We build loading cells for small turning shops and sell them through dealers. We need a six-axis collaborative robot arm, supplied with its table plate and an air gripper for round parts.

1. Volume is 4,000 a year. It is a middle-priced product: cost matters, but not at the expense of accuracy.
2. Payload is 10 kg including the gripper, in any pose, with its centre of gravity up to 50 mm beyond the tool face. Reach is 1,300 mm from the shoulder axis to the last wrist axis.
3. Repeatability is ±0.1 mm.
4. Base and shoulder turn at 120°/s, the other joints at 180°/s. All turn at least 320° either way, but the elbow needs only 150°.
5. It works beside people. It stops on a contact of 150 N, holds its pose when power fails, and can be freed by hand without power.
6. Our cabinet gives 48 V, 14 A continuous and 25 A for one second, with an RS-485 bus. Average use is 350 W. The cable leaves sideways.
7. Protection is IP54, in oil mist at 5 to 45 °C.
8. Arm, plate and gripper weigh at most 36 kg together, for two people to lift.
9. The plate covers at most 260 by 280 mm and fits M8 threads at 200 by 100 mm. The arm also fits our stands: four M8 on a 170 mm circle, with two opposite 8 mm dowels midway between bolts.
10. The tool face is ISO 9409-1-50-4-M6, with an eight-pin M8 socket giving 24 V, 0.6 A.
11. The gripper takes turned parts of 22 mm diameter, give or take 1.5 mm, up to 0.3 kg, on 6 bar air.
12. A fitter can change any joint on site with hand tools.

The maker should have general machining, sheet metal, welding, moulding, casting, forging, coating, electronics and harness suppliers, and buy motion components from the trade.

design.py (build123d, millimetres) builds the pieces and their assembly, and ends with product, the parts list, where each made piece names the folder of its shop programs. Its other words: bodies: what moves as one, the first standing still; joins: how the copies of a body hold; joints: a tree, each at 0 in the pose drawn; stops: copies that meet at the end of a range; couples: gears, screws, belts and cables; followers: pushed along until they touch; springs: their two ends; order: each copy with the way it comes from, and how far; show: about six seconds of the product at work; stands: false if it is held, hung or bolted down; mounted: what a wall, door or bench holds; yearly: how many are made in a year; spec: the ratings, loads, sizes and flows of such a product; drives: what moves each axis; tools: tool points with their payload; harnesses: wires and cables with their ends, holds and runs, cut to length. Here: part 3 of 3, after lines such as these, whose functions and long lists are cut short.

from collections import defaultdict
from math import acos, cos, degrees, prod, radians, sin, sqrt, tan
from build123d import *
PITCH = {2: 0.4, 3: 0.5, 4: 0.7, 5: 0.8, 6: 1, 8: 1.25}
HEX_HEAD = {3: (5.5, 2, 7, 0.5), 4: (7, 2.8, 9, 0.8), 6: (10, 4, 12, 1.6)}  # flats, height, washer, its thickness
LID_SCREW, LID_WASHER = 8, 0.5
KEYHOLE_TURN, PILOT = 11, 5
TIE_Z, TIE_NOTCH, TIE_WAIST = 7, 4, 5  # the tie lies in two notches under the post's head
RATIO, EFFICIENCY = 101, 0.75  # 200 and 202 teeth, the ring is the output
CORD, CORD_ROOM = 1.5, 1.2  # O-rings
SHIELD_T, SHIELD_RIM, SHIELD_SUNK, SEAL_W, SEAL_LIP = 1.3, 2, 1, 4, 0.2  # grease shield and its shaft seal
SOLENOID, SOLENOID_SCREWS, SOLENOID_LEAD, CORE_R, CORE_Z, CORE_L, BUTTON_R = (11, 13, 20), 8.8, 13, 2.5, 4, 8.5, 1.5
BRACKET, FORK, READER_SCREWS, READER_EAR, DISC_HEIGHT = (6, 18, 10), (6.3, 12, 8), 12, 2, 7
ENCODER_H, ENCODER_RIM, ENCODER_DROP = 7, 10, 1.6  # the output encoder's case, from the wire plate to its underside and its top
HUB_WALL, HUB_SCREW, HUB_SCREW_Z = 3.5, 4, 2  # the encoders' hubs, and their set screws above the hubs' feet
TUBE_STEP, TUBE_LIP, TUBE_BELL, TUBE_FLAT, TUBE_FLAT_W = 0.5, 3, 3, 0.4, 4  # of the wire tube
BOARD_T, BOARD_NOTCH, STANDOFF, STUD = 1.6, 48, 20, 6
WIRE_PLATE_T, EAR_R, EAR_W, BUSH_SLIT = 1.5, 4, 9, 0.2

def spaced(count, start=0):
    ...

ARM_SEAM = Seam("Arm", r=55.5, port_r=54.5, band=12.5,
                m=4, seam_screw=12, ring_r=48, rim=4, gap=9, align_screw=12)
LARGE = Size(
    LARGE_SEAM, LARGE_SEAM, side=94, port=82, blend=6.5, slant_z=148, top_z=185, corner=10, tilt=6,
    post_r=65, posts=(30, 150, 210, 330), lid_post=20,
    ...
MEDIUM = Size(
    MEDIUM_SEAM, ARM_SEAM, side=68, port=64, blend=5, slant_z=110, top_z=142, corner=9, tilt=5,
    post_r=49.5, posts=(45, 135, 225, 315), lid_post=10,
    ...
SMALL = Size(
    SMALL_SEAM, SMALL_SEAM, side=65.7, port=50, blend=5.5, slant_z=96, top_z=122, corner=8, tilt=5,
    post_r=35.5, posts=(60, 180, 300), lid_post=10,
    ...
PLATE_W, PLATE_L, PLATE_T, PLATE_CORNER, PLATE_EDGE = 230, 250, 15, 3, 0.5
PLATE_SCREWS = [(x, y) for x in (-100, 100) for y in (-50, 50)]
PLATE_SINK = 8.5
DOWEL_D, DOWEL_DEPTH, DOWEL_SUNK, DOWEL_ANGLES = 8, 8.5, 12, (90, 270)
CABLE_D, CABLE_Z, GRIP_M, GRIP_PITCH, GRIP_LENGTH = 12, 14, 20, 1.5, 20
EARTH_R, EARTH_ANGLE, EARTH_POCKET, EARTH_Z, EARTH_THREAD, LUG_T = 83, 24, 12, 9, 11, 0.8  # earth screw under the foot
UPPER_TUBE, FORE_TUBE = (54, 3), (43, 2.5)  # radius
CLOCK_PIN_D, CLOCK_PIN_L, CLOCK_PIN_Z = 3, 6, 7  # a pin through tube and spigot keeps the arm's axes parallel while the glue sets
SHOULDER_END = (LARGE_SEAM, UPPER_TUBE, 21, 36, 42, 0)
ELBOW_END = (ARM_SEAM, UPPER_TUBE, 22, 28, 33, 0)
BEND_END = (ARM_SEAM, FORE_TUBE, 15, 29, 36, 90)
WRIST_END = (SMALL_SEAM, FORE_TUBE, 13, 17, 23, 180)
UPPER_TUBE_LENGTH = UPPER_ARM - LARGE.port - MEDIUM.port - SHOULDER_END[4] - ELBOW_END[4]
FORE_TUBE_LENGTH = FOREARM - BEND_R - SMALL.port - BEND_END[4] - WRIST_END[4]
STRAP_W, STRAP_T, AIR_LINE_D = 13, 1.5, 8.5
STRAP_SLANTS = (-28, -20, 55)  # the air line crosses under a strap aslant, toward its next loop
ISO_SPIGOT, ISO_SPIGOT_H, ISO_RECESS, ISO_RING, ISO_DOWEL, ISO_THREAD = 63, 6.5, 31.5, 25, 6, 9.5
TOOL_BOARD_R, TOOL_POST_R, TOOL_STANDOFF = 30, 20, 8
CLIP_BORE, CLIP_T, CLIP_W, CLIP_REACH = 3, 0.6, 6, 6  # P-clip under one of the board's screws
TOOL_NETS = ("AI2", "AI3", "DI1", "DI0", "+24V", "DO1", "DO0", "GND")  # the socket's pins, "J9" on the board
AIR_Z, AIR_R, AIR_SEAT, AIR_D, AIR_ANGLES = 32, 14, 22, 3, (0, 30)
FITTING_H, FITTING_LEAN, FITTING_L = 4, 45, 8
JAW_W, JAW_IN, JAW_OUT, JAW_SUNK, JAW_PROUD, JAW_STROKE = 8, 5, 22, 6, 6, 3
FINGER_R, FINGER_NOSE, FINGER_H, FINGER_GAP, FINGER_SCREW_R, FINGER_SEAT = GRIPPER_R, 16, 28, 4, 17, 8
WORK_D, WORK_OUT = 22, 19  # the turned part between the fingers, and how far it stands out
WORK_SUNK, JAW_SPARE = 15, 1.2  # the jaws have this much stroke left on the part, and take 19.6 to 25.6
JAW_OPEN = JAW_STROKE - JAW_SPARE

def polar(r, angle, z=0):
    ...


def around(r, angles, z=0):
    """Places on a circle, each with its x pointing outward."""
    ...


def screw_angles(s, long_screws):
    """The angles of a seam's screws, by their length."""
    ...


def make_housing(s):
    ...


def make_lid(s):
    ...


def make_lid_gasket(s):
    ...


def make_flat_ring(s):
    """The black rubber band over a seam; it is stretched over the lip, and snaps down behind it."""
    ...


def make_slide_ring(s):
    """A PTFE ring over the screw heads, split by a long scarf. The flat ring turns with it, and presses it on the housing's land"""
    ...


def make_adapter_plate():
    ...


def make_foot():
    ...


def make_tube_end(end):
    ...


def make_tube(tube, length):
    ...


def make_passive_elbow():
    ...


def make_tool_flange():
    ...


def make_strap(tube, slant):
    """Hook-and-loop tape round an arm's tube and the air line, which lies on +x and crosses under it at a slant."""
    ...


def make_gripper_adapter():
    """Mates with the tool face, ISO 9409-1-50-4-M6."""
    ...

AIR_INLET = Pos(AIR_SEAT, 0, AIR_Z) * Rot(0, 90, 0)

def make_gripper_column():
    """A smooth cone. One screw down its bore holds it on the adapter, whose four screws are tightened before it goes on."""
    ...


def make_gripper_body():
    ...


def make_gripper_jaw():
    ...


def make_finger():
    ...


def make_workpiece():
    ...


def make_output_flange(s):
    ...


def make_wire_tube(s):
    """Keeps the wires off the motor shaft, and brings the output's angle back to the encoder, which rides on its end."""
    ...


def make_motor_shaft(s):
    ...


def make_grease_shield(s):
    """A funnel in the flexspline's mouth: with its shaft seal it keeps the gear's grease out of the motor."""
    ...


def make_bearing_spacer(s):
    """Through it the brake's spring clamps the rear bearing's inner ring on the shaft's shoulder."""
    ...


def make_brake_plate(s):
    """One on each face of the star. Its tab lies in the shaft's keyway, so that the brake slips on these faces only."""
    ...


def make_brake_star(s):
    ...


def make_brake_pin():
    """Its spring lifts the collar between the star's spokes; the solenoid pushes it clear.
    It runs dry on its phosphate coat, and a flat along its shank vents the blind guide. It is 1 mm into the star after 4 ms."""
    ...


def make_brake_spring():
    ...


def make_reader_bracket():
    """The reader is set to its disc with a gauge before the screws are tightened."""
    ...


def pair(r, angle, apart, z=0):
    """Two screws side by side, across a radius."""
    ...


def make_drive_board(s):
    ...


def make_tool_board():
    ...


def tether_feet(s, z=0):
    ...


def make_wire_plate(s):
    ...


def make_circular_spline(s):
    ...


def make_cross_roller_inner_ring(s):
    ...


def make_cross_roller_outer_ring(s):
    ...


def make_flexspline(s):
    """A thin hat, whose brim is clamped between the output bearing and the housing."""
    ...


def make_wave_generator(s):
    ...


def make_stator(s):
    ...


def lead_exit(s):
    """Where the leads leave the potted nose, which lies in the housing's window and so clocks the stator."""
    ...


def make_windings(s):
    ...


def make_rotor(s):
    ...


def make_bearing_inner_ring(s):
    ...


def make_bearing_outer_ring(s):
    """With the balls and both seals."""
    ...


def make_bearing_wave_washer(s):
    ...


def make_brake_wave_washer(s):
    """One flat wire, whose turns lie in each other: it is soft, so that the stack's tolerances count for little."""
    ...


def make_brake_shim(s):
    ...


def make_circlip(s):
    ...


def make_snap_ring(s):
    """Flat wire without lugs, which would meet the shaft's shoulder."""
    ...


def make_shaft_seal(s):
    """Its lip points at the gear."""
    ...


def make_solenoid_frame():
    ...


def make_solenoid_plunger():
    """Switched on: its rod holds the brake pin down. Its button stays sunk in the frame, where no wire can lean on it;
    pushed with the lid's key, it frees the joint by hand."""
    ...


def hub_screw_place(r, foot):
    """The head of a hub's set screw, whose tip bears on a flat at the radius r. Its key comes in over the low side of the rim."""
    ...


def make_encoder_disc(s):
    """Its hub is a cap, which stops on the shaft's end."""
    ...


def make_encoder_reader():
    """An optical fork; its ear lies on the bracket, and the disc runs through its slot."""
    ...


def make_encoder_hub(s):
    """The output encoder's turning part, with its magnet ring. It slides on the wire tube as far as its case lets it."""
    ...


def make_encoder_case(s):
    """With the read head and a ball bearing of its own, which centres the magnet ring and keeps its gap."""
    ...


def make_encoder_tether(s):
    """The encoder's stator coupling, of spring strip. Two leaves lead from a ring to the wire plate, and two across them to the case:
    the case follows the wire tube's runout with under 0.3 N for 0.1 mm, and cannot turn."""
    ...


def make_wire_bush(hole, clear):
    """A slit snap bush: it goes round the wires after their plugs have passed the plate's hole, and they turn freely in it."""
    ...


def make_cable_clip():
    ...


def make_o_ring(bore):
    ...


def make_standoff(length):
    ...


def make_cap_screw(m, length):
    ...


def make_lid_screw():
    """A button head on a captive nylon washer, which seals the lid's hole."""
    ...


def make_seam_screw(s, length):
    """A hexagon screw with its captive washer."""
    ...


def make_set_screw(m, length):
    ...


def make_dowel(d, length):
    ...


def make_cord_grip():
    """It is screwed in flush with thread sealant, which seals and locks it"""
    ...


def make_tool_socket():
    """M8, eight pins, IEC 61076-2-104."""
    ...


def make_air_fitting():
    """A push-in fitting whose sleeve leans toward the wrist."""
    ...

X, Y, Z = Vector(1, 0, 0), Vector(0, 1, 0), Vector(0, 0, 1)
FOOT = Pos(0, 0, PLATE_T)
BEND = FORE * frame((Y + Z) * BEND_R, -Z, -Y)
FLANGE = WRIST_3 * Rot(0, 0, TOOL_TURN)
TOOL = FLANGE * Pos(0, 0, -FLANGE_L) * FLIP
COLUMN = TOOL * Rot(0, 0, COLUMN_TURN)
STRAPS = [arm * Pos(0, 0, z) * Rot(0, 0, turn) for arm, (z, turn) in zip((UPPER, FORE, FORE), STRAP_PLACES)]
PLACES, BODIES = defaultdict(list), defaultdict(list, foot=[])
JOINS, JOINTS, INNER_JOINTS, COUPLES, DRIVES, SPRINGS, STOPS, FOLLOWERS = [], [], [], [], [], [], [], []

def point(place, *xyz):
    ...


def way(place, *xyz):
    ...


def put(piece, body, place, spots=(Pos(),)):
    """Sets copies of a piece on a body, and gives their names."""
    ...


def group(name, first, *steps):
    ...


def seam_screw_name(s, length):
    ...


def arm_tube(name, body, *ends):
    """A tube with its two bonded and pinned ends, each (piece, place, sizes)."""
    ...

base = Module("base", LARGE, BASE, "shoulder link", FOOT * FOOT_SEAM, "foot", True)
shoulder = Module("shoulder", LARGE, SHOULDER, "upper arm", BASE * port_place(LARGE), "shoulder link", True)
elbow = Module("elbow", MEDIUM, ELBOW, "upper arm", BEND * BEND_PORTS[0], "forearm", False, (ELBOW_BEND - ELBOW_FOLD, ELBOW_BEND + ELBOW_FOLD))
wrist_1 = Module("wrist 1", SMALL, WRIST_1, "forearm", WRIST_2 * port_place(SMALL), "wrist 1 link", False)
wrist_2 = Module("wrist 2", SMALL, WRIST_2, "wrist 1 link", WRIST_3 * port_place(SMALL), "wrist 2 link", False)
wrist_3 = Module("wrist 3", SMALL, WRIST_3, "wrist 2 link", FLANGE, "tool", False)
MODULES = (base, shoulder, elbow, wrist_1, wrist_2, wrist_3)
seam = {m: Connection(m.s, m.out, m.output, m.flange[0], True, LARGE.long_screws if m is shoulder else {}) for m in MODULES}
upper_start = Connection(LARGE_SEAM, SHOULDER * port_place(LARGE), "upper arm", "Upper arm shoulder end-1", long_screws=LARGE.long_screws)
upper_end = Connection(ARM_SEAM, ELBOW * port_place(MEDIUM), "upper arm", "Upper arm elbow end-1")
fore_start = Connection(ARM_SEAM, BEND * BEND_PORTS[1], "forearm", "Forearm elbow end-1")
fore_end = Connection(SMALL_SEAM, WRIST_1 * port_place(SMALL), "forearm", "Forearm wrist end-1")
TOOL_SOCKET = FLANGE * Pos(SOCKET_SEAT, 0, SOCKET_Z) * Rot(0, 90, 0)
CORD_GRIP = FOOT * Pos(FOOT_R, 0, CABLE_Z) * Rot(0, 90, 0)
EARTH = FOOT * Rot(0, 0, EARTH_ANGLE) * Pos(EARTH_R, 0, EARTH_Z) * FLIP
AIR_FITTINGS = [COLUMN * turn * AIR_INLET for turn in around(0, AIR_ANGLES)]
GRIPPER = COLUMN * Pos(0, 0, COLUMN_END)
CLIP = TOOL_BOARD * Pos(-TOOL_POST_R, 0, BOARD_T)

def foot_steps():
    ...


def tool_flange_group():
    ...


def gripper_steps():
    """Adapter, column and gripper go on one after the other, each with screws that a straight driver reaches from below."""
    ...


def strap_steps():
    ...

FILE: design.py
ORDER = [
    *foot_steps(), seam[base].started(),
    base.built(seam[shoulder].started()), *seam[base].closed("base", 1),
    shoulder.built(upper_start.started()), *seam[shoulder].closed("shoulder", 1),
    arm_tube("Upper arm tube", "upper arm",
             ("Upper arm shoulder end", upper_start.at, SHOULDER_END), ("Upper arm elbow end", upper_end.at, ELBOW_END)),
    *upper_start.closed("Upper arm tube", 1),
    elbow.built(upper_end.started()), *upper_end.closed("elbow", -1),
    group("passive elbow", put("Passive elbow", "forearm", BEND), seam[elbow].started(), fore_start.started()),
    *seam[elbow].closed("passive elbow", -1),
    arm_tube("Forearm tube", "forearm", ("Forearm elbow end", fore_start.at, BEND_END), ("Forearm wrist end", fore_end.at, WRIST_END)),
    *fore_start.closed("Forearm tube", 1),
    wrist_1.built(fore_end.started()), *fore_end.closed("wrist 1", -1),
    wrist_2.built(seam[wrist_1].started()), *seam[wrist_1].closed("wrist 2", -1),
    wrist_3.built(seam[wrist_2].started()), *seam[wrist_2].closed("wrist 3", -1),
    tool_flange_group(), *seam[wrist_3].closed("tool flange", -1),
    *[one for m in MODULES for one in m.lid_steps()], *gripper_steps(), *strap_steps(),
]


# ================================================================ wiring
# 48 V comes from the control box through the base cable: 350 W in use, 14 A without end (the box's electronic breaker), and
# 25 A for a second, which the controller shares out among the joints. It is handed on from board to board (J1 in, J2 out): as
# far as the elbow on two wires and two contacts a pole, then through slow fuses of 5 and 3 A, each under its wire's rating.
# An RS-485 pair runs beside it (J3 in, J4 out), and ends in 120 ohms on the tool board. The base cable's earth core is screwed
# to the foot, and its screen is gripped there; bare seam faces and the preloaded output bearings carry the earth on.
# The box holds the braking resistor and the stop circuit: on two channels its stop button slows the arm and then opens the rail.
# A moving arm would keep the rail alive, so each board watches it: under 38 V its 12 V converter stops by itself, and outside
# 42 to 55 V, or when the bus is silent for 4 ms, its processors switch off the bridge and the solenoid. A diode clamps what is left.
# Each drive board switches 48 V down to 12 V, 1 A (gate drivers, brake) and that to 3.3 V, 0.2 A (two processors, encoders, bus).
# The second processor reads encoders, currents, rail and bus for itself, and has its own switch in the 12 V of drivers and brake.
#   motor           J5, three-phase bridge with a shunt in each leg: 15, 10 or 2.5 A without end, 17.5, 12 or 4.5 A at the peak
#   brake solenoid  J6, low-side switch with a free-wheel diode: 12 V, 0.75 A for 50 ms, then chopped to 0.2 A
#   motor encoder   J7, A, B and index into a timer of each processor
#   output encoder  J8, clock and data
# The tool board makes 12 or 24 V, 0.6 A for the M8 socket, which has two digital outputs, two digital and two analogue inputs.
TRUNK = (("AWG18", 2, 7), ("AWG18", 2, 7), ("AWG18", 2, 7), ("AWG20", 1, 5), ("AWG24", 1, 3), ("AWG24", 1, 3),
         ("AWG24", 1, 0.4))  # size, wires a pole, amps in each
BUNDLE = (6.5, 6.5, 6.5, 4.5, 3.6, 3.6, 3.6)  # across, with its sleeve
LOOP = ((60, 1, 0.2), (120, 0.95, 0.5), (180, 0.9, 0.8), (240, 0.8, 1), (300, 0.55, 1), (330, 0.2, 0.7))  # back from the tie: angle, radius, rise
MOTOR_LEADS = {LARGE: ("AWG14", 15, 30), MEDIUM: ("AWG16", 10, 17), SMALL: ("AWG22", 2.5, 17)}  # size, amps, plug's height
FREE = {  # free lengths, run by run
    "Large motor": [105], "Large brake": [33], "Large motor encoder": [33], "Large output encoder": [32],
    "Medium motor": [77], "Medium brake": [25], "Medium motor encoder": [34], "Medium output encoder": [36],
    "Small motor": [71], "Small brake": [23], "Small motor encoder": [35], "Small output encoder": [26],
    "base cable": [480, 40, 465, 52, 42, 90], "base to shoulder": [410, 43, 96, 52, 42], "upper arm": [595, 43, 96, 43, 86],
    "forearm": [850, 62, 45, 36, 76], "wrist 1 to 2": [278, 95, 54, 34, 76], "wrist 2 to 3": [278, 95, 54, 34, 76],
    "wrist 3 to tool": [350, 95, 54, 50, 33], "tool socket leads": [30], "air line": [920, 380, 405, 970, 39],
}
POWER_PLUG_H, SIGNAL_PLUG_H = {1: 17, 2: 24}, 9  # by the wires a pole: Nano-Fit or VH, Mini-Fit
ARRIVES, LEAVES = ("J1", "J3"), ("J2", "J4")  # power and bus


def socket(board, ref, threaded=False):
    """threaded: the crimped wires are led through a bore first, and the housing is pushed on after."""
    return {"board": board[0], "ref": ref, "keyed": "by its place: each lead reaches its own socket only", "fitted_in_place": threaded}


def over(m, ref, height):
    """A point over one of a drive board's plugs."""
    return point(m.at, *m.s.plugs[ref][:2], m.s.board_top + height)


def unit_leads(m):
    """Motor, brake and both encoders come with their leads, which end in plugs on the drive board"""
    s, at = m.s, m.at
    gap, y, (size, amps, plug_h) = s.board_flat + 5, s.plugs["J5"][1], MOTOR_LEADS[s]
    lead = lambda unit, place, *xyz: {"on": unit[0], "by": "lead", "at": point(place, *xyz), "out": way(place, X), "row": way(place, Y)}
    encoder = at * Rot(0, 0, s.lead_angle) * Pos(s.encoder_r, 0, s.plate_z - ENCODER_H + 1.4)
    units = {
        "motor": (lead(m.windings, at * lead_exit(s), 0, 0, 0), "J5", f"{size} PTFE", amps, "U V W", "blue green yellow",
                  [point(at, gap, y, s.board_z - 8), point(at, gap + 2, y, s.board_top + plug_h)]),
        "brake": (lead(m.solenoid, m.pin_at * Rot(0, 0, s.brake_lead), SOLENOID[1] / 2, 0, s.board_top + SOLENOID_LEAD), "J6", "AWG28", 0.2,
                  "+12V_SAFE BRAKE", "red black", []),
        "motor encoder": (lead(m.reader, m.reader_at, BRACKET[0] / 2, 0, READER_EAR / 2), "J7", "AWG30", 0.05,
                          "+3V3 GND ENC_A ENC_B ENC_I", "red black white brown grey", [over(m, "J7", SIGNAL_PLUG_H + 5)]),
        "output encoder": (lead(m.encoder, encoder, 0, 0, 0), "J8", "AWG30", 0.05,
                           "+3V3 GND CLOCK DATA", "red black orange violet", []),
    }
    return [{"name": f"{m.name} {unit} leads", "after": m.hub_screw[0], "ends": {"unit": end, "plug": socket(m.board, ref, unit == "motor")},
             "runs": [["unit", FREE[f"{s.name} {unit}"][0], *points, "plug"]],
             "wires": [[net, f"unit.{k + 1}", f"plug.{k + 1}", f"{wire} {colour}", current]
                       for k, (net, colour) in enumerate(zip(nets.split(), colours.split()))]}
            for unit, (end, ref, wire, current, nets, colours, points) in units.items()]

def tube_side(m, power, bus, k, threaded=False):
    """The trunk's end that comes through a joint's wire tube: its hold, its way out, and its two plugs with the ways to them.
    It is free in the bush, and goes once round the axis over the wire plate before it is tied: this loop shares
    the joint's turn with the stretch in the tube, so that no wire is twisted beyond 60% of what it bears"""
    s, (r, angle), hand = m.s, m.s.loop, 1 if (power, bus) == ARRIVES else -1
    low, tie_at = s.plate_z + WIRE_PLATE_T + BUNDLE[k] / 2, m.at * Rot(0, 0, angle)
    hold = {"tie": m.plate[0], "at": point(tie_at, r, 0, low), "along": way(tie_at, Y)}
    loop = [point(tie_at, *polar(r * part, -hand * back, low + rise * s.loop_h)) for back, part, rise in LOOP]
    tails = [(socket(m.board, ref, threaded), [point(m.at, x, y, s.plate_z + z) for x, y, z in ways]) for ref, ways in zip((power, bus), s.tails)]
    return hold, [*loop, *[point(m.at, 0, 0, z) for z in (s.plate_z, s.side, PILOT)]], tails


def port_side(m, power, bus, k):
    """The trunk's end that comes through a joint's side port. It is tied to the post, behind which the brake star runs."""
    s, (_, poles, _) = m.s, TRUNK[k]
    gap, (_, y, _), (x, side, _) = s.tie_x + BUNDLE[k] / 2, s.plugs[power], s.plugs[bus]
    hold = {"tie": m.housing[0], "at": point(m.at, gap, s.tie_y, s.board_z + TIE_Z), "along": way(m.at, Z)}
    if (power, bus) == ARRIVES:  # tied through the open port, while the finished module is held before its seam
        hold["after"] = m.hub_screw[0]
    tails = [(socket(m.board, power), [point(m.at, gap, y, s.board_top + POWER_PLUG_H[poles] + 4)]),
             (socket(m.board, bus), [point(m.at, gap - 2, side / 2, s.plate_z + 6), point(m.at, x + 8, side * 0.7, s.plate_z + 8)])]
    return hold, [point(m.at, s.port, 0, s.side)], tails


def trunk_wires(k, fused, *ends):
    size, poles, amps = TRUNK[k]
    (power, bus), (to_power, to_bus) = ends
    supply = [("+48V_OUT>+48V" if fused else "+48V", "red")] * poles + [("GND", "black")] * poles
    first = 2 * poles if bus == power else 0
    return [*[[net, f"{power}.{pin}", f"{to_power}.{pin}", f"{size} silicone {colour}", amps] for pin, (net, colour) in enumerate(supply, 1)],
            *[[net, f"{bus}.{first + pin}", f"{to_bus}.{pin}", f"AWG26 silicone {colour}", 0.05]
              for pin, (net, colour) in enumerate((("BUS_A", "white"), ("BUS_B", "black")), 1)]]


def trunk(k, name, laid, closed, start, points, end):
    """Power and bus from one board to the next, as twisted pairs of fine-stranded wire in a braided sleeve
    It is laid while its way is open at both ends, and is led on, tied and plugged when the next part has been brought up."""
    main = ["out", FREE[name][0], *start[1], *points, *end[1][::-1], "in"]
    ends, holds, runs = {}, {}, [{"via": main, "cover": "braid"}]
    for side, (hold, _, tails) in (("out", start), ("in", end)):
        holds[side] = {"after": closed, **hold}
        for kind, (plug, path) in zip(("power", "bus"), tails):
            ends[f"{kind} {side}"] = {**plug, "after": closed}
            via = [side, FREE[name][len(runs)], *path, f"{kind} {side}"]
            runs.append({"via": via, "cover": "twisted"} if kind == "bus" else via)
    return {"name": name, "after": laid, "ends": ends, "holds": holds, "runs": runs,
            "wires": trunk_wires(k, MODULES[k - 1].s.fuse, ("power out", "bus out"), ("power in", "bus in"))}


def base_cable():
    name, (hold, path, (power, bus)) = "base cable", tube_side(base, *ARRIVES, 0, True)
    wires = trunk_wires(0, None, ("jacket", "jacket"), ("power", "bus"))
    wires.append(["PE", f"jacket.{len(wires) + 1}", "earth.1", "AWG16 silicone green-yellow", 0])
    cores = [[net, str(k + 1), str(k + 1), " ".join(wire.split()[::-2]), amps] for k, (net, _, _, wire, amps) in enumerate(wires)]
    lying = [[x, y, CABLE_D / 2 + z] for x, y, z in ((365, -210, 0), (300, -150, 0), (280, -40, 4), (235, 5, 10), (165, 0, 17))]
    return {"name": name, "after": "Cord grip-1",
            "ends": {"box": {"by": "open", "at": [395, -280, CABLE_D / 2], "out": [-0.2, 1, 0]},
                     "power": {**power[0], "after": "@base"}, "bus": {**bus[0], "after": "@base"},
                     "jacket": {"by": "strip", "at": point(CORD_GRIP, 0, 0, -2.5 * GRIP_LENGTH), "along": way(CORD_GRIP, Z)},
                     "earth": {"on": "Earth screw-1", "by": "ring M4", "at": point(EARTH, 0, 0, 0), "out": way(EARTH, -X), "row": way(EARTH, Z),
                               "after": "Earth screw-1"}},
            "holds": {"grip": {"by": "Cord grip-1", "at": point(CORD_GRIP, 0, 0, -GRIP_LENGTH / 2), "along": way(CORD_GRIP, Z)}, "tie": {"after": "@base", **hold}},
            "runs": [["box", FREE[name][0], *lying, "grip", FREE[name][1], "jacket"],
                     {"via": ["jacket", FREE[name][2], *path[::-1], "tie"], "cover": "braid"},
                     ["tie", FREE[name][3], *power[1], "power"], {"via": ["tie", FREE[name][4], *bus[1], "bus"], "cover": "twisted"},
                     ["jacket", FREE[name][5], point(FOOT, *polar(35, 2 * EARTH_ANGLE, EARTH_Z)), "earth"]],
            "cables": [{"kind": "4x0.82 + 1x1.3 + 2x0.14 screened robot cable", "d": CABLE_D, "from": "box", "to": "jacket", "cores": cores}],
            "wires": wires}


def tool_side():
    hold = {"by": "Cable clip-1", "at": point(CLIP, -CLIP_REACH, 0, CLIP_BORE / 2 + CLIP_T), "along": way(CLIP, Y)}
    return hold, [], [(socket(["Tool board-1"], ref), []) for ref in ARRIVES]


def tool_socket_leads():
    colours = ("white", "brown", "green", "yellow", "grey", "pink", "blue", "red")  # DIN 47100
    return {"name": "tool socket leads", "after": "Tool socket-1",
            "ends": {"socket": {"on": "Tool socket-1", "by": "lead", "at": point(TOOL_SOCKET, 0, 0, -10), "out": way(TOOL_SOCKET, -Z),
                                "pins": {str(k + 1): point(TOOL_SOCKET, *polar(1.7, a, -10)) for k, a in enumerate(spaced(8))}},
                     "plug": socket(["Tool board-1"], "J9", True)},
            "runs": [["socket", FREE["tool socket leads"][0], "plug"]],
            "wires": [[net, f"socket.{k + 1}", f"plug.{k + 1}", f"AWG28 {colour}", 0.6 if k > 3 else 0.01]
                      for k, (net, colour) in enumerate(zip(TOOL_NETS, colours))]}


AIR_FORK, AIR_FORK_WAY = 36, [0.4, 0.8, 0.4]  # where the sleeve ends before the fittings, and the way it leaves
AIR_SOURCE = [-140, 290, AIR_LINE_D / 2]  # it lies on the table, and goes on to a valve under it
AIR_WAYS = (
    [[-80, 300, 5], [10, 280, 20], [85, 130, 115], [75, 70, 230], [25, 40, 295], [-25, 70, 365], [-85, 95, 440], [-160, 120, 525]],
    [[-270, 110, 695], [-270, 90, 720], [-260, 60, 725], [-265, 25, 705], [-280, 0, 665], [-315, -5, 635], [-350, 5, 610]],
    [[-430, 30, 550], [-485, 30, 495], [-550, 20, 430], [-615, 15, 380]],
    [[-700, 70, 300], [-715, 115, 255], [-760, 270, 255], [-755, 380, 210], [-750, 500, 185], [-820, 475, 180], [-810, 355, 185],
     [-820, 235, 195]],
)


def air_line():
    """Two stiff 4 mm hoses in a braided sleeve, strapped along the arm, with a loop at elbow and wrist."""
    *lengths, tail = FREE["air line"]
    mouth = Pos(0, 0, FITTING_H) * Rot(0, FITTING_LEAN, 0) * Pos(0, 0, FITTING_L)
    between = COLUMN * Rot(0, 0, sum(AIR_ANGLES) / 2) * AIR_INLET * mouth
    straps = zip(("Upper arm strap-1", "Forearm strap-1", "Wrist strap-1"), STRAPS, STRAP_SLANTS, (UPPER_TUBE, FORE_TUBE, FORE_TUBE))
    holds = {f"strap {k + 1}": {"by": strap, "at": point(place, tube[0] + AIR_LINE_D / 2, 0, 0), "along": way(place * Rot(slant, 0, 0), Z)}
             for k, (strap, place, slant, tube) in enumerate(straps)}
    holds["fork"] = {"at": point(between, 0, 0, AIR_FORK), "along": AIR_FORK_WAY}
    ends = {name: {"on": "Gripper body-1", "drawn": f"Air fitting-{k + 1}", "by": "fitting", "at": point(place * mouth, 0, 0, 0),
                   "out": way(place * mouth, Z)} for k, (name, place) in enumerate(zip(("open", "close"), AIR_FITTINGS))}
    sleeved = [one for length, points, hold in zip(lengths, AIR_WAYS, holds) for one in (length, *points, hold)]
    return {"name": "air line", "holds": holds, "ends": {"valve": {"by": "open", "at": AIR_SOURCE, "out": [1, 0, 0]}, **ends},
            "runs": [{"via": ["valve", *sleeved], "cover": "braid"}, *[["fork", tail, name] for name in ends]],
            "cables": [{"kind": "blue nylon hose 4x2.7", "d": 4, "from": "valve", "to": name} for name in ends]}


SERVICE_LOOP = [point(FLANGE, *polar(r, a, z)) for r, a, z in ((20, 0, -11), (24, 45, -12), (27, 90, -13), (28, 130, -19))]  # for plugging
HARNESSES = [
    *[leads for m in MODULES for leads in unit_leads(m)], base_cable(),
    trunk(1, "base to shoulder", shoulder.hub_screw[0], "@shoulder", port_side(base, *LEAVES, 1), [], tube_side(shoulder, *ARRIVES, 1, True)),
    trunk(2, "upper arm", "@Upper arm tube", "@elbow", port_side(shoulder, *LEAVES, 2), [], port_side(elbow, *ARRIVES, 2)),
    trunk(3, "forearm", "@elbow", "@wrist 1", tube_side(elbow, *LEAVES, 3), [point(fore_start.at, 0, 0, 0)], port_side(wrist_1, *ARRIVES, 3)),
    trunk(4, "wrist 1 to 2", "@wrist 1", "@wrist 2", tube_side(wrist_1, *LEAVES, 4), [], port_side(wrist_2, *ARRIVES, 4)),
    trunk(5, "wrist 2 to 3", "@wrist 2", "@wrist 3", tube_side(wrist_2, *LEAVES, 5), [], port_side(wrist_3, *ARRIVES, 5)),
    trunk(6, "wrist 3 to tool", "@wrist 3", "Cable clip-1", tube_side(wrist_3, *LEAVES, 6), SERVICE_LOOP, tool_side()),
    tool_socket_leads(), air_line(),
]

# ================================================================ list of pieces
ALUMINIUM, DIE_CAST = "aluminium 6061-T6", "aluminium A380"
GREY, BLUE, BRIGHT, DARK = "#77777a paint", "#92bdd6 plastic", "aluminium", "#6f6a66 anodised"


def made(material, finish, **more):
    return {"material": material, "finish": finish, **more}


def bought(name, material, finish, grams, **more):
    return {"bought": name, "material": material, "finish": finish, "grams": round(grams, 1), **more}


def thread(m, start, end, places=(Pos(),), male=False, pitch=None):
    return [{"male": male, "d": m, "pitch": pitch or PITCH[m], "from": point(p, 0, 0, start), "to": point(p, 0, 0, end)} for p in places]


def module_pieces(s):
    shaft, seat = round(2 * s.shaft_r), round(2 * s.bearing_r)
    gear = f"strain wave reducer, high-torque hat type {s.frame}, 100 to 1, with crossed roller bearing, {s.average} N m average"
    motor = f"frameless servo motor {2 * s.motor_r:.0f} x {s.stack}, 48 V, {s.motor_torque} N m, {s.speed * RATIO // 6} rpm"
    bearing = f"thin section bearing {shaft} x {seat} x {s.bearing_w}, radial, sealed"
    encoder = f"hollow-shaft absolute magnetic encoder with its own bearing and spring tether, bore {2 * s.tube_r}, 19 bit, 3.3 V, with leads"
    pieces = {
        "housing": made(DIE_CAST, GREY),
        "lid": made("PC-ABS", BLUE),
        "lid gasket": made("foam", "dark grey foam"),
        "flat ring": made("rubber NBR", "black rubber"),
        "slide ring": made("PTFE", "light grey plastic", flexible=True),
        "output flange": made(ALUMINIUM, BRIGHT),
        "wire tube": made(ALUMINIUM, BRIGHT),
        "motor shaft": made("alloy steel 42CrMo4", "steel"),
        "grease shield": made("PBT-GF30", "black plastic"),
        "bearing spacer": made("free-cutting steel 11SMnPb30", "blackened steel"),
        "brake plate": made("phosphor bronze", "bronze"),
        "brake star": made("steel C45", "blackened steel"),
        "wire plate": made("aluminium 5052-H32", BRIGHT),
        "drive board": made("FR4", "green"),
        "flexspline": bought(gear, "alloy steel", "steel", 0.07 * s.gear_grams),
        "wave generator": bought(gear, "bearing steel", "steel", 0.1 * s.gear_grams),
        "circular spline": bought(gear, "ductile iron", "grey steel", 0.14 * s.gear_grams),
        "cross roller outer ring": bought(gear, "bearing steel", "steel", 0.41 * s.gear_grams),
        "cross roller inner ring": bought(gear, "bearing steel", "steel", 0.28 * s.gear_grams,
                                          threads=thread(s.gear_m, s.cross_z, s.cross_z + 15, around(s.out_ring, s.out_angles))),
        "stator": bought(motor, "laminated silicon steel", "steel", 0.55 * s.motor_grams),
        "windings": bought(motor, "copper, potted", "copper", 0.15 * s.motor_grams),
        "rotor": bought(motor, "steel ring with neodymium magnets", "nickel", 0.3 * s.motor_grams),
        "bearing inner ring": bought(bearing, "bearing steel", "steel", 0.35 * s.bearing_grams),
        "bearing outer ring": bought(bearing, "bearing steel", "steel", 0.65 * s.bearing_grams),
        "bearing wave washer": bought(f"wave spring washer for a {seat} mm bearing, 30 to 50 N", "spring steel", "steel", shaft / 40,
                                      flexible=True),
        "brake wave washer": bought(f"nested wave spring washer for a {shaft} mm shaft, {s.clutch_force} N after {s.clutch_travel} mm",
                                    "spring steel", "steel", shaft * prod(s.clutch) / 34, flexible=True),
        "snap ring": bought(f"snap ring for a {seat} mm bore, type SB, {s.snap[0]} thick", "spring steel", "blackened steel",
                            seat * s.snap[0] * s.snap[1] / 44, flexible=True),
        "shaft seal": bought(f"shaft seal ring type G {2 * s.lip_r:.0f} x {2 * s.seal_r:.0f} x {SEAL_W}, single lip", "rubber NBR", "black rubber",
                             s.seal_r / 7),
        "brake shim": bought(f"shim ring DIN 988 {shaft} x {2 * s.shim_r:.0f} x {s.shim_t}", "steel", "steel", shaft**2 * s.shim_t / 165),
        "circlip": bought(f"shaft circlip DIN 471 {shaft} x {s.clip_t}", "spring steel", "blackened steel", shaft / 12, flexible=True),
        "encoder disc": bought(f"optical encoder disc {2 * s.disc_r:.0f} mm on a hub, bore {shaft}", "aluminium", "nickel", shaft / 5,
                               threads=thread(2, 0, -HUB_SCREW, [hub_screw_place(s.keyway_r, s.disc_foot)])),
        "encoder case": bought(encoder, "aluminium", "black anodised", 1.3 * s.tube_r),
        "encoder tether": bought(encoder, "stainless spring steel", "stainless steel", s.tube_r / 3.5, flexible=True,
                                 threads=thread(2, s.plate_z, s.leaf_z, tether_feet(s))),
        "encoder hub": bought(encoder, "stainless steel", "stainless steel", 1.5 * s.tube_r,
                              threads=thread(2, 0, -HUB_SCREW, [hub_screw_place(s.tube_r - TUBE_FLAT, s.hub_foot)])),
        "wire bush": bought("slit snap bush {} x {}, 1.5 mm panel".format(*s.bush), "PA6", "black plastic", s.bush[0] / 25, flexible=True),
        "grease seal": {"bought": f"ORING {s.seal_bore}x{CORD}", "material": "rubber NBR"},
        "gear screw": {"bought": f"ISO4762 M{s.gear_m}x{s.gear_screw}"},  # one length for both of the gear's rings
    }
    return {**{f"{s.name} {piece}": entry for piece, entry in pieces.items()},
            f"Standoff {s.lid_post}": standoff(s.lid_post),
            f"Alignment screw {s.align_screw}": {"bought": f"ISO4026 M3x{s.align_screw}"},
            **{seam_screw_name(s, length): seam_screw(s.m, length) for length in screw_angles(s, s.long_screws)}}


def seam_screw(m, length):
    return bought(f"hexagon screw with captive washer ISO 10644 M{m} x {length}", "stainless steel", "stainless steel",
                  m**2 * (length + 3 * m) / 180, threads=thread(m, 0, HEX_HEAD[m][3] - length, male=True))


def standoff(length):
    return bought(f"male-female hexagon standoff M3 x {length} + {STUD}, 5.5 across flats, brass", "brass", "nickel", length / 4.5,
                  threads=thread(3, 0, -STUD, male=True) + thread(3, length, length - STUD - 1))


SOLENOID_UNIT = "push solenoid 20 x 13 x 11, conical pole, stroke 3, 16 ohms: 1.2 N from rest and 4 N home on 12 V for 50 ms, 2 N held with 0.6 W"
GRIPPER_UNIT = "three-jaw centric gripper with pneumatic cylinder, 45 mm, 3 mm a jaw, 6 bar, double acting"
PIECES = {
    "Adapter plate": made(ALUMINIUM, DARK),
    "Foot": made(ALUMINIUM, BRIGHT),
    "Upper arm tube": made(ALUMINIUM, BRIGHT),
    "Upper arm shoulder end": made(ALUMINIUM, BRIGHT),
    "Upper arm elbow end": made(ALUMINIUM, BRIGHT),
    "Passive elbow": made("aluminium A356", GREY),
    "Forearm tube": made(ALUMINIUM, BRIGHT),
    "Forearm elbow end": made(ALUMINIUM, BRIGHT),
    "Forearm wrist end": made(ALUMINIUM, BRIGHT),
    "Arm flat ring": made("rubber NBR", "black rubber"),
    "Tool flange": made(ALUMINIUM, BRIGHT),
    "Tool board": made("FR4", "green"),
    "Brake pin": made("steel C45", "blackened steel"),
    "Brake spring": made("spring steel", "steel"),
    "Reader bracket": made(ALUMINIUM, BRIGHT),
    "Gripper adapter": made(ALUMINIUM, DARK),
    "Gripper column": made(ALUMINIUM, DARK),
    "Finger": made(ALUMINIUM, "black anodised"),
    **module_pieces(LARGE), **module_pieces(MEDIUM), **module_pieces(SMALL),
    "Brake solenoid": bought(SOLENOID_UNIT, "zinc steel", "zinc steel", 14, threads=thread(2, 0, 4.5, pair(0, 0, SOLENOID_SCREWS))),
    "Solenoid plunger": bought(SOLENOID_UNIT, "steel", "nickel", 2),
    "Encoder reader": bought("optical encoder module, three channels, 3.3 V, with leads", "PBT", "dark brown plastic", 2),
    "Tool standoff": standoff(TOOL_STANDOFF),
    "Cable clip": bought(f"P-clip for a {CLIP_BORE} mm bundle, M3", "PA6", "white plastic", 0.2, flexible=True),
    "Cord grip": bought(f"flush EMC cord grip M20 x 1.5 for {CABLE_D} mm screened cable", "brass", "blackened steel", 25,
                        threads=thread(GRIP_M, 0, -GRIP_LENGTH, male=True, pitch=GRIP_PITCH)),
    "Tool socket": bought("panel connector M8, 8 pins, 30 V 1.5 A, with leads", "brass", "nickel", 6,
                          threads=thread(8, 0, -10, male=True, pitch=1)),
    "Gripper body": bought(GRIPPER_UNIT, "aluminium", "aluminium", 150),
    "Gripper jaw": bought(GRIPPER_UNIT, "steel", "steel", 13, threads=thread(3, JAW_PROUD, JAW_PROUD - 8, [Pos(FINGER_SCREW_R, 0)])),
    "Air fitting": bought("push-in pneumatic fitting M5, 4 mm tube, 45 degrees, swivelling, 10 bar", "brass", "nickel", 6,
                          threads=thread(5, 0, -4, male=True)),
    "Air seal": {"bought": f"ORING {AIR_D}x{CORD}", "material": "rubber NBR"},
    "Upper arm strap": bought("hook-and-loop strap 13 x 400", "fabric", "black fabric", 4),
    "Forearm strap": bought("hook-and-loop strap 13 x 330", "fabric", "black fabric", 3),
    "Wrist strap": bought("hook-and-loop strap 13 x 350", "fabric", "black fabric", 3),
    "Lid screw": bought(f"button head screw M3 x {LID_SCREW} with captive nylon sealing washer", "stainless steel", "stainless steel", 0.7,
                        threads=thread(3, 0, LID_WASHER - LID_SCREW, male=True)),
    "Hub screw": {"bought": f"ISO4026 M2x{HUB_SCREW}"},
    "Unit screw": {"bought": "ISO4762 M2x5"},
    "Tool board screw": {"bought": "ISO4762 M3x8"},
    "Foot bolt": {"bought": "ISO4762 M8x30", "finish": "blackened steel"},
    "Table screw": bought("M8 cap screw, as long as the table needs", "steel", "zinc steel", 10,
                          threads=thread(8, 0, PLATE_SINK - PLATE_T, male=True)),
    "Earth screw": {"bought": "ISO4762 M4x10"},
    "Adapter screw": {"bought": "ISO4762 M6x12", "finish": "zinc steel"},
    "Column screw": {"bought": "ISO4762 M8x25"},
    "Gripper screw": {"bought": "ISO4762 M3x30"},
    "Finger screw": {"bought": "ISO4762 M3x12"},
    "Foot dowel": {"bought": "ISO2338 8x20"},
    "Tool dowel": {"bought": "ISO2338 6x12"},
    "Column dowel": {"bought": "ISO2338 4x10"},
    "Clocking pin": {"bought": f"ISO2338 {CLOCK_PIN_D}x{CLOCK_PIN_L}"},
    "Workpiece": bought(f"the customer's turned part, {WORK_D} x {WORK_SUNK + WORK_OUT}", "steel", "steel", 101, prop=True),
}
for piece, entry in PIECES.items():
    if "bought" not in entry:
        entry["folder"] = piece.lower().replace(" ", "_")


def copies(piece, shape):
    return [place * shape for place in PLACES[piece]]


if __name__ == "__main__":
    assembly = Compound(children=[
        *copies("Adapter plate", make_adapter_plate()),  # Adapter plate
        *copies("Foot", make_foot()),  # Foot
        *copies("Upper arm tube", make_tube(UPPER_TUBE, UPPER_TUBE_LENGTH)),  # Upper arm tube
        *copies("Upper arm shoulder end", make_tube_end(SHOULDER_END)),  # Upper arm shoulder end
        *copies("Upper arm elbow end", make_tube_end(ELBOW_END)),  # Upper arm elbow end
        *copies("Passive elbow", make_passive_elbow()),  # Passive elbow
        *copies("Forearm tube", make_tube(FORE_TUBE, FORE_TUBE_LENGTH)),  # Forearm tube
        *copies("Forearm elbow end", make_tube_end(BEND_END)),  # Forearm elbow end
        *copies("Forearm wrist end", make_tube_end(WRIST_END)),  # Forearm wrist end
        *copies("Arm flat ring", make_flat_ring(ARM_SEAM)),  # Arm flat ring
        *copies("Tool flange", make_tool_flange()),  # Tool flange
        *copies("Tool board", make_tool_board()),  # Tool board
        *copies("Brake pin", make_brake_pin()),  # Brake pin
        *copies("Brake spring", make_brake_spring()),  # Brake spring
        *copies("Reader bracket", make_reader_bracket()),  # Reader bracket
        *copies("Gripper adapter", make_gripper_adapter()),  # Gripper adapter
        *copies("Gripper column", make_gripper_column()),  # Gripper column
        *copies("Finger", make_finger()),  # Finger
        *copies("Large housing", make_housing(LARGE)),  # Large housing
        *copies("Large lid", make_lid(LARGE)),  # Large lid
        *copies("Large lid gasket", make_lid_gasket(LARGE)),  # Large lid gasket
        *copies("Large flat ring", make_flat_ring(LARGE)),  # Large flat ring
        *copies("Large slide ring", make_slide_ring(LARGE)),  # Large slide ring
        *copies("Large output flange", make_output_flange(LARGE)),  # Large output flange
        *copies("Large wire tube", make_wire_tube(LARGE)),  # Large wire tube
        *copies("Large motor shaft", make_motor_shaft(LARGE)),  # Large motor shaft
        *copies("Large grease shield", make_grease_shield(LARGE)),  # Large grease shield
        *copies("Large bearing spacer", make_bearing_spacer(LARGE)),  # Large bearing spacer
        *copies("Large brake plate", make_brake_plate(LARGE)),  # Large brake plate
        *copies("Large brake star", make_brake_star(LARGE)),  # Large brake star
        *copies("Large wire plate", make_wire_plate(LARGE)),  # Large wire plate
        *copies("Large drive board", make_drive_board(LARGE)),  # Large drive board
        *copies("Large flexspline", make_flexspline(LARGE)),  # Large flexspline
        *copies("Large wave generator", make_wave_generator(LARGE)),  # Large wave generator
        *copies("Large circular spline", make_circular_spline(LARGE)),  # Large circular spline
        *copies("Large cross roller outer ring", make_cross_roller_outer_ring(LARGE)),  # Large cross roller outer ring
        *copies("Large cross roller inner ring", make_cross_roller_inner_ring(LARGE)),  # Large cross roller inner ring
        *copies("Large stator", make_stator(LARGE)),  # Large stator
        *copies("Large windings", make_windings(LARGE)),  # Large windings
        *copies("Large rotor", make_rotor(LARGE)),  # Large rotor
        *copies("Large bearing inner ring", make_bearing_inner_ring(LARGE)),  # Large bearing inner ring
        *copies("Large bearing outer ring", make_bearing_outer_ring(LARGE)),  # Large bearing outer ring
        *copies("Large bearing wave washer", make_bearing_wave_washer(LARGE)),  # Large bearing wave washer
        *copies("Large snap ring", make_snap_ring(LARGE)),  # Large snap ring
        *copies("Large shaft seal", make_shaft_seal(LARGE)),  # Large shaft seal
        *copies("Large brake wave washer", make_brake_wave_washer(LARGE)),  # Large brake wave washer
        *copies("Large brake shim", make_brake_shim(LARGE)),  # Large brake shim
        *copies("Large circlip", make_circlip(LARGE)),  # Large circlip
        *copies("Large encoder disc", make_encoder_disc(LARGE)),  # Large encoder disc
        *copies("Large encoder case", make_encoder_case(LARGE)),  # Large encoder case
        *copies("Large encoder tether", make_encoder_tether(LARGE)),  # Large encoder tether
        *copies("Large encoder hub", make_encoder_hub(LARGE)),  # Large encoder hub
        *copies("Large wire bush", make_wire_bush(*LARGE.bush)),  # Large wire bush
        *copies("Large grease seal", make_o_ring(LARGE.seal_bore)),  # Large grease seal
        *copies("Large gear screw", make_cap_screw(LARGE.gear_m, LARGE.gear_screw)),  # Large gear screw
        *copies("Seam screw M6", make_seam_screw(LARGE, LARGE.seam_screw)),  # Seam screw M6
        *copies("Seam screw M6x35", make_seam_screw(LARGE, 35)),  # Seam screw M6x35
        *copies("Seam screw M6x50", make_seam_screw(LARGE, 50)),  # Seam screw M6x50
        *copies("Alignment screw 14", make_set_screw(3, LARGE.align_screw)),  # Alignment screw 14
        *copies("Medium housing", make_housing(MEDIUM)),  # Medium housing
        *copies("Medium lid", make_lid(MEDIUM)),  # Medium lid
        *copies("Medium lid gasket", make_lid_gasket(MEDIUM)),  # Medium lid gasket
        *copies("Medium flat ring", make_flat_ring(MEDIUM)),  # Medium flat ring
        *copies("Medium slide ring", make_slide_ring(MEDIUM)),  # Medium slide ring
        *copies("Medium output flange", make_output_flange(MEDIUM)),  # Medium output flange
        *copies("Medium wire tube", make_wire_tube(MEDIUM)),  # Medium wire tube
        *copies("Medium motor shaft", make_motor_shaft(MEDIUM)),  # Medium motor shaft
        *copies("Medium grease shield", make_grease_shield(MEDIUM)),  # Medium grease shield
        *copies("Medium bearing spacer", make_bearing_spacer(MEDIUM)),  # Medium bearing spacer
        *copies("Medium brake plate", make_brake_plate(MEDIUM)),  # Medium brake plate
        *copies("Medium brake star", make_brake_star(MEDIUM)),  # Medium brake star
        *copies("Medium wire plate", make_wire_plate(MEDIUM)),  # Medium wire plate
        *copies("Medium drive board", make_drive_board(MEDIUM)),  # Medium drive board
        *copies("Medium flexspline", make_flexspline(MEDIUM)),  # Medium flexspline
        *copies("Medium wave generator", make_wave_generator(MEDIUM)),  # Medium wave generator
        *copies("Medium circular spline", make_circular_spline(MEDIUM)),  # Medium circular spline
        *copies("Medium cross roller outer ring", make_cross_roller_outer_ring(MEDIUM)),  # Medium cross roller outer ring
        *copies("Medium cross roller inner ring", make_cross_roller_inner_ring(MEDIUM)),  # Medium cross roller inner ring
        *copies("Medium stator", make_stator(MEDIUM)),  # Medium stator
        *copies("Medium windings", make_windings(MEDIUM)),  # Medium windings
        *copies("Medium rotor", make_rotor(MEDIUM)),  # Medium rotor
        *copies("Medium bearing inner ring", make_bearing_inner_ring(MEDIUM)),  # Medium bearing inner ring
        *copies("Medium bearing outer ring", make_bearing_outer_ring(MEDIUM)),  # Medium bearing outer ring
        *copies("Medium bearing wave washer", make_bearing_wave_washer(MEDIUM)),  # Medium bearing wave washer
        *copies("Medium snap ring", make_snap_ring(MEDIUM)),  # Medium snap ring
        *copies("Medium shaft seal", make_shaft_seal(MEDIUM)),  # Medium shaft seal
        *copies("Medium brake wave washer", make_brake_wave_washer(MEDIUM)),  # Medium brake wave washer
        *copies("Medium brake shim", make_brake_shim(MEDIUM)),  # Medium brake shim
        *copies("Medium circlip", make_circlip(MEDIUM)),  # Medium circlip
        *copies("Medium encoder disc", make_encoder_disc(MEDIUM)),  # Medium encoder disc
        *copies("Medium encoder case", make_encoder_case(MEDIUM)),  # Medium encoder case
        *copies("Medium encoder tether", make_encoder_tether(MEDIUM)),  # Medium encoder tether
        *copies("Medium encoder hub", make_encoder_hub(MEDIUM)),  # Medium encoder hub
        *copies("Medium wire bush", make_wire_bush(*MEDIUM.bush)),  # Medium wire bush
        *copies("Medium grease seal", make_o_ring(MEDIUM.seal_bore)),  # Medium grease seal
        *copies("Medium gear screw", make_cap_screw(MEDIUM.gear_m, MEDIUM.gear_screw)),  # Medium gear screw
        *copies("Seam screw M4", make_seam_screw(MEDIUM, MEDIUM.seam_screw)),  # Seam screw M4
        *copies("Alignment screw 12", make_set_screw(3, MEDIUM.align_screw)),  # Alignment screw 12
        *copies("Small housing", make_housing(SMALL)),  # Small housing
        *copies("Small lid", make_lid(SMALL)),  # Small lid
        *copies("Small lid gasket", make_lid_gasket(SMALL)),  # Small lid gasket
        *copies("Small flat ring", make_flat_ring(SMALL)),  # Small flat ring
        *copies("Small slide ring", make_slide_ring(SMALL)),  # Small slide ring
        *copies("Small output flange", make_output_flange(SMALL)),  # Small output flange
        *copies("Small wire tube", make_wire_tube(SMALL)),  # Small wire tube
        *copies("Small motor shaft", make_motor_shaft(SMALL)),  # Small motor shaft
        *copies("Small grease shield", make_grease_shield(SMALL)),  # Small grease shield
        *copies("Small bearing spacer", make_bearing_spacer(SMALL)),  # Small bearing spacer
        *copies("Small brake plate", make_brake_plate(SMALL)),  # Small brake plate
        *copies("Small brake star", make_brake_star(SMALL)),  # Small brake star
        *copies("Small wire plate", make_wire_plate(SMALL)),  # Small wire plate
        *copies("Small drive board", make_drive_board(SMALL)),  # Small drive board
        *copies("Small flexspline", make_flexspline(SMALL)),  # Small flexspline
        *copies("Small wave generator", make_wave_generator(SMALL)),  # Small wave generator
        *copies("Small circular spline", make_circular_spline(SMALL)),  # Small circular spline
        *copies("Small cross roller outer ring", make_cross_roller_outer_ring(SMALL)),  # Small cross roller outer ring
        *copies("Small cross roller inner ring", make_cross_roller_inner_ring(SMALL)),  # Small cross roller inner ring
        *copies("Small stator", make_stator(SMALL)),  # Small stator
        *copies("Small windings", make_windings(SMALL)),  # Small windings
        *copies("Small rotor", make_rotor(SMALL)),  # Small rotor
        *copies("Small bearing inner ring", make_bearing_inner_ring(SMALL)),  # Small bearing inner ring
        *copies("Small bearing outer ring", make_bearing_outer_ring(SMALL)),  # Small bearing outer ring
        *copies("Small bearing wave washer", make_bearing_wave_washer(SMALL)),  # Small bearing wave washer
        *copies("Small snap ring", make_snap_ring(SMALL)),  # Small snap ring
        *copies("Small shaft seal", make_shaft_seal(SMALL)),  # Small shaft seal
        *copies("Small brake wave washer", make_brake_wave_washer(SMALL)),  # Small brake wave washer
        *copies("Small brake shim", make_brake_shim(SMALL)),  # Small brake shim
        *copies("Small circlip", make_circlip(SMALL)),  # Small circlip
        *copies("Small encoder disc", make_encoder_disc(SMALL)),  # Small encoder disc
        *copies("Small encoder case", make_encoder_case(SMALL)),  # Small encoder case
        *copies("Small encoder tether", make_encoder_tether(SMALL)),  # Small encoder tether
        *copies("Small encoder hub", make_encoder_hub(SMALL)),  # Small encoder hub
        *copies("Small wire bush", make_wire_bush(*SMALL.bush)),  # Small wire bush
        *copies("Small grease seal", make_o_ring(SMALL.seal_bore)),  # Small grease seal
        *copies("Small gear screw", make_cap_screw(SMALL.gear_m, SMALL.gear_screw)),  # Small gear screw
        *copies("Seam screw M3", make_seam_screw(SMALL, SMALL.seam_screw)),  # Seam screw M3
        *copies("Alignment screw 10", make_set_screw(3, SMALL.align_screw)),  # Alignment screw 10
        *copies("Brake solenoid", make_solenoid_frame()),  # Brake solenoid
        *copies("Solenoid plunger", make_solenoid_plunger()),  # Solenoid plunger
        *copies("Encoder reader", make_encoder_reader()),  # Encoder reader
        *copies("Cord grip", make_cord_grip()),  # Cord grip
        *copies("Tool socket", make_tool_socket()),  # Tool socket
        *copies("Gripper body", make_gripper_body()),  # Gripper body
        *copies("Gripper jaw", make_gripper_jaw()),  # Gripper jaw
        *copies("Air fitting", make_air_fitting()),  # Air fitting
        *copies("Standoff 10", make_standoff(SMALL.lid_post)),  # Standoff 10
        *copies("Standoff 20", make_standoff(STANDOFF)),  # Standoff 20
        *copies("Tool standoff", make_standoff(TOOL_STANDOFF)),  # Tool standoff
        *copies("Air seal", make_o_ring(AIR_D)),  # Air seal
        *copies("Upper arm strap", make_strap(UPPER_TUBE, STRAP_SLANTS[0])),  # Upper arm strap
        *copies("Forearm strap", make_strap(FORE_TUBE, STRAP_SLANTS[1])),  # Forearm strap
        *copies("Wrist strap", make_strap(FORE_TUBE, STRAP_SLANTS[2])),  # Wrist strap
        *copies("Lid screw", make_lid_screw()),  # Lid screw

        *copies("Hub screw", make_set_screw(2, HUB_SCREW)),  # Hub screw
        *copies("Unit screw", make_cap_screw(2, 5)),  # Unit screw
        *copies("Tool board screw", make_cap_screw(3, 8)),  # Tool board screw
        *copies("Cable clip", make_cable_clip()),  # Cable clip
        *copies("Foot bolt", make_cap_screw(8, 30)),  # Foot bolt
        *copies("Table screw", make_cap_screw(8, PLATE_T - PLATE_SINK)),  # Table screw
        *copies("Earth screw", make_cap_screw(4, 10)),  # Earth screw
        *copies("Adapter screw", make_cap_screw(6, 12)),  # Adapter screw
        *copies("Column screw", make_cap_screw(8, 25)),  # Column screw
        *copies("Gripper screw", make_cap_screw(3, 30)),  # Gripper screw
        *copies("Finger screw", make_cap_screw(3, 12)),  # Finger screw
        *copies("Foot dowel", make_dowel(DOWEL_D, 20)),  # Foot dowel
        *copies("Tool dowel", make_dowel(ISO_DOWEL, 12)),  # Tool dowel
        *copies("Column dowel", make_dowel(4, 10)),  # Column dowel
        *copies("Clocking pin", make_dowel(CLOCK_PIN_D, CLOCK_PIN_L)),  # Clocking pin
        *copies("Workpiece", make_workpiece()),  # Workpiece
    ])

OPEN, SHUT = [{f"jaw {k}": travel for k in (1, 2, 3)} for travel in (JAW_OPEN, 0)]
product = {
    "name": "Six-axis collaborative robot arm, 10 kg, 1300 mm",
    "yearly": 4000,
    "pieces": PIECES,
    "bodies": dict(BODIES),
    "joins": JOINS,
    "joints": JOINTS + INNER_JOINTS,
    "couples": COUPLES,
    "drives": DRIVES,
    "springs": SPRINGS,
    "stops": STOPS,
    "followers": FOLLOWERS,
    "tools": [{"on": "Tool flange-1", "at": point(TOOL, 0, 0, 0), "payload_kg": 10}],
    "harnesses": HARNESSES,
    "order": ORDER,
    "stands": False,
    "mounted": ["Adapter plate-1", *[f"Table screw-{k + 1}" for k in range(len(PLATE_SCREWS))]],
    "show": [
        {"move": OPEN, "seconds": 0.3},
        {"move": SHUT, "seconds": 0.3},
        {"move": {"shoulder": 20, "elbow": 15, "wrist 1": 35}, "seconds": 0.8},
        {"move": {"base": 100, "wrist 1": -20, "wrist 2": 70, "wrist 3": 90}, "seconds": 1.8},
        {"move": {"base": 40, "shoulder": 13, "elbow": -24, "wrist 1": -11, "wrist 2": 0, "wrist 3": -60}, "seconds": 1.5},
        {"move": OPEN, "seconds": 0.3},
        {"move": {"base": 20, "shoulder": 18, "elbow": -8, "wrist 1": 10, "wrist 3": -30}, "seconds": 0.6},
        {"move": {"base": 0, "shoulder": 0, "elbow": 0, "wrist 1": 0, "wrist 3": 0, **SHUT}, "seconds": 0.6},
    ],
    "spec": {
        "grams": 28900 + 2400 + 700,  # the arm, its plate, and the gripper with its adapter
        "volts": 48, "watts": 350, "ip": 54,
        "flows": [{"of": "air", "bar": 6, "in": point(place, 0, 0, 0), "out": point(GRIPPER, *polar(AIR_R, angle, 2)), "bore": 2}
                  for place, angle in zip(AIR_FITTINGS, AIR_ANGLES)],
        "mates": [["Foot-1", "PCD 170"], ["Tool flange-1", "PCD 50"]],
    },
}
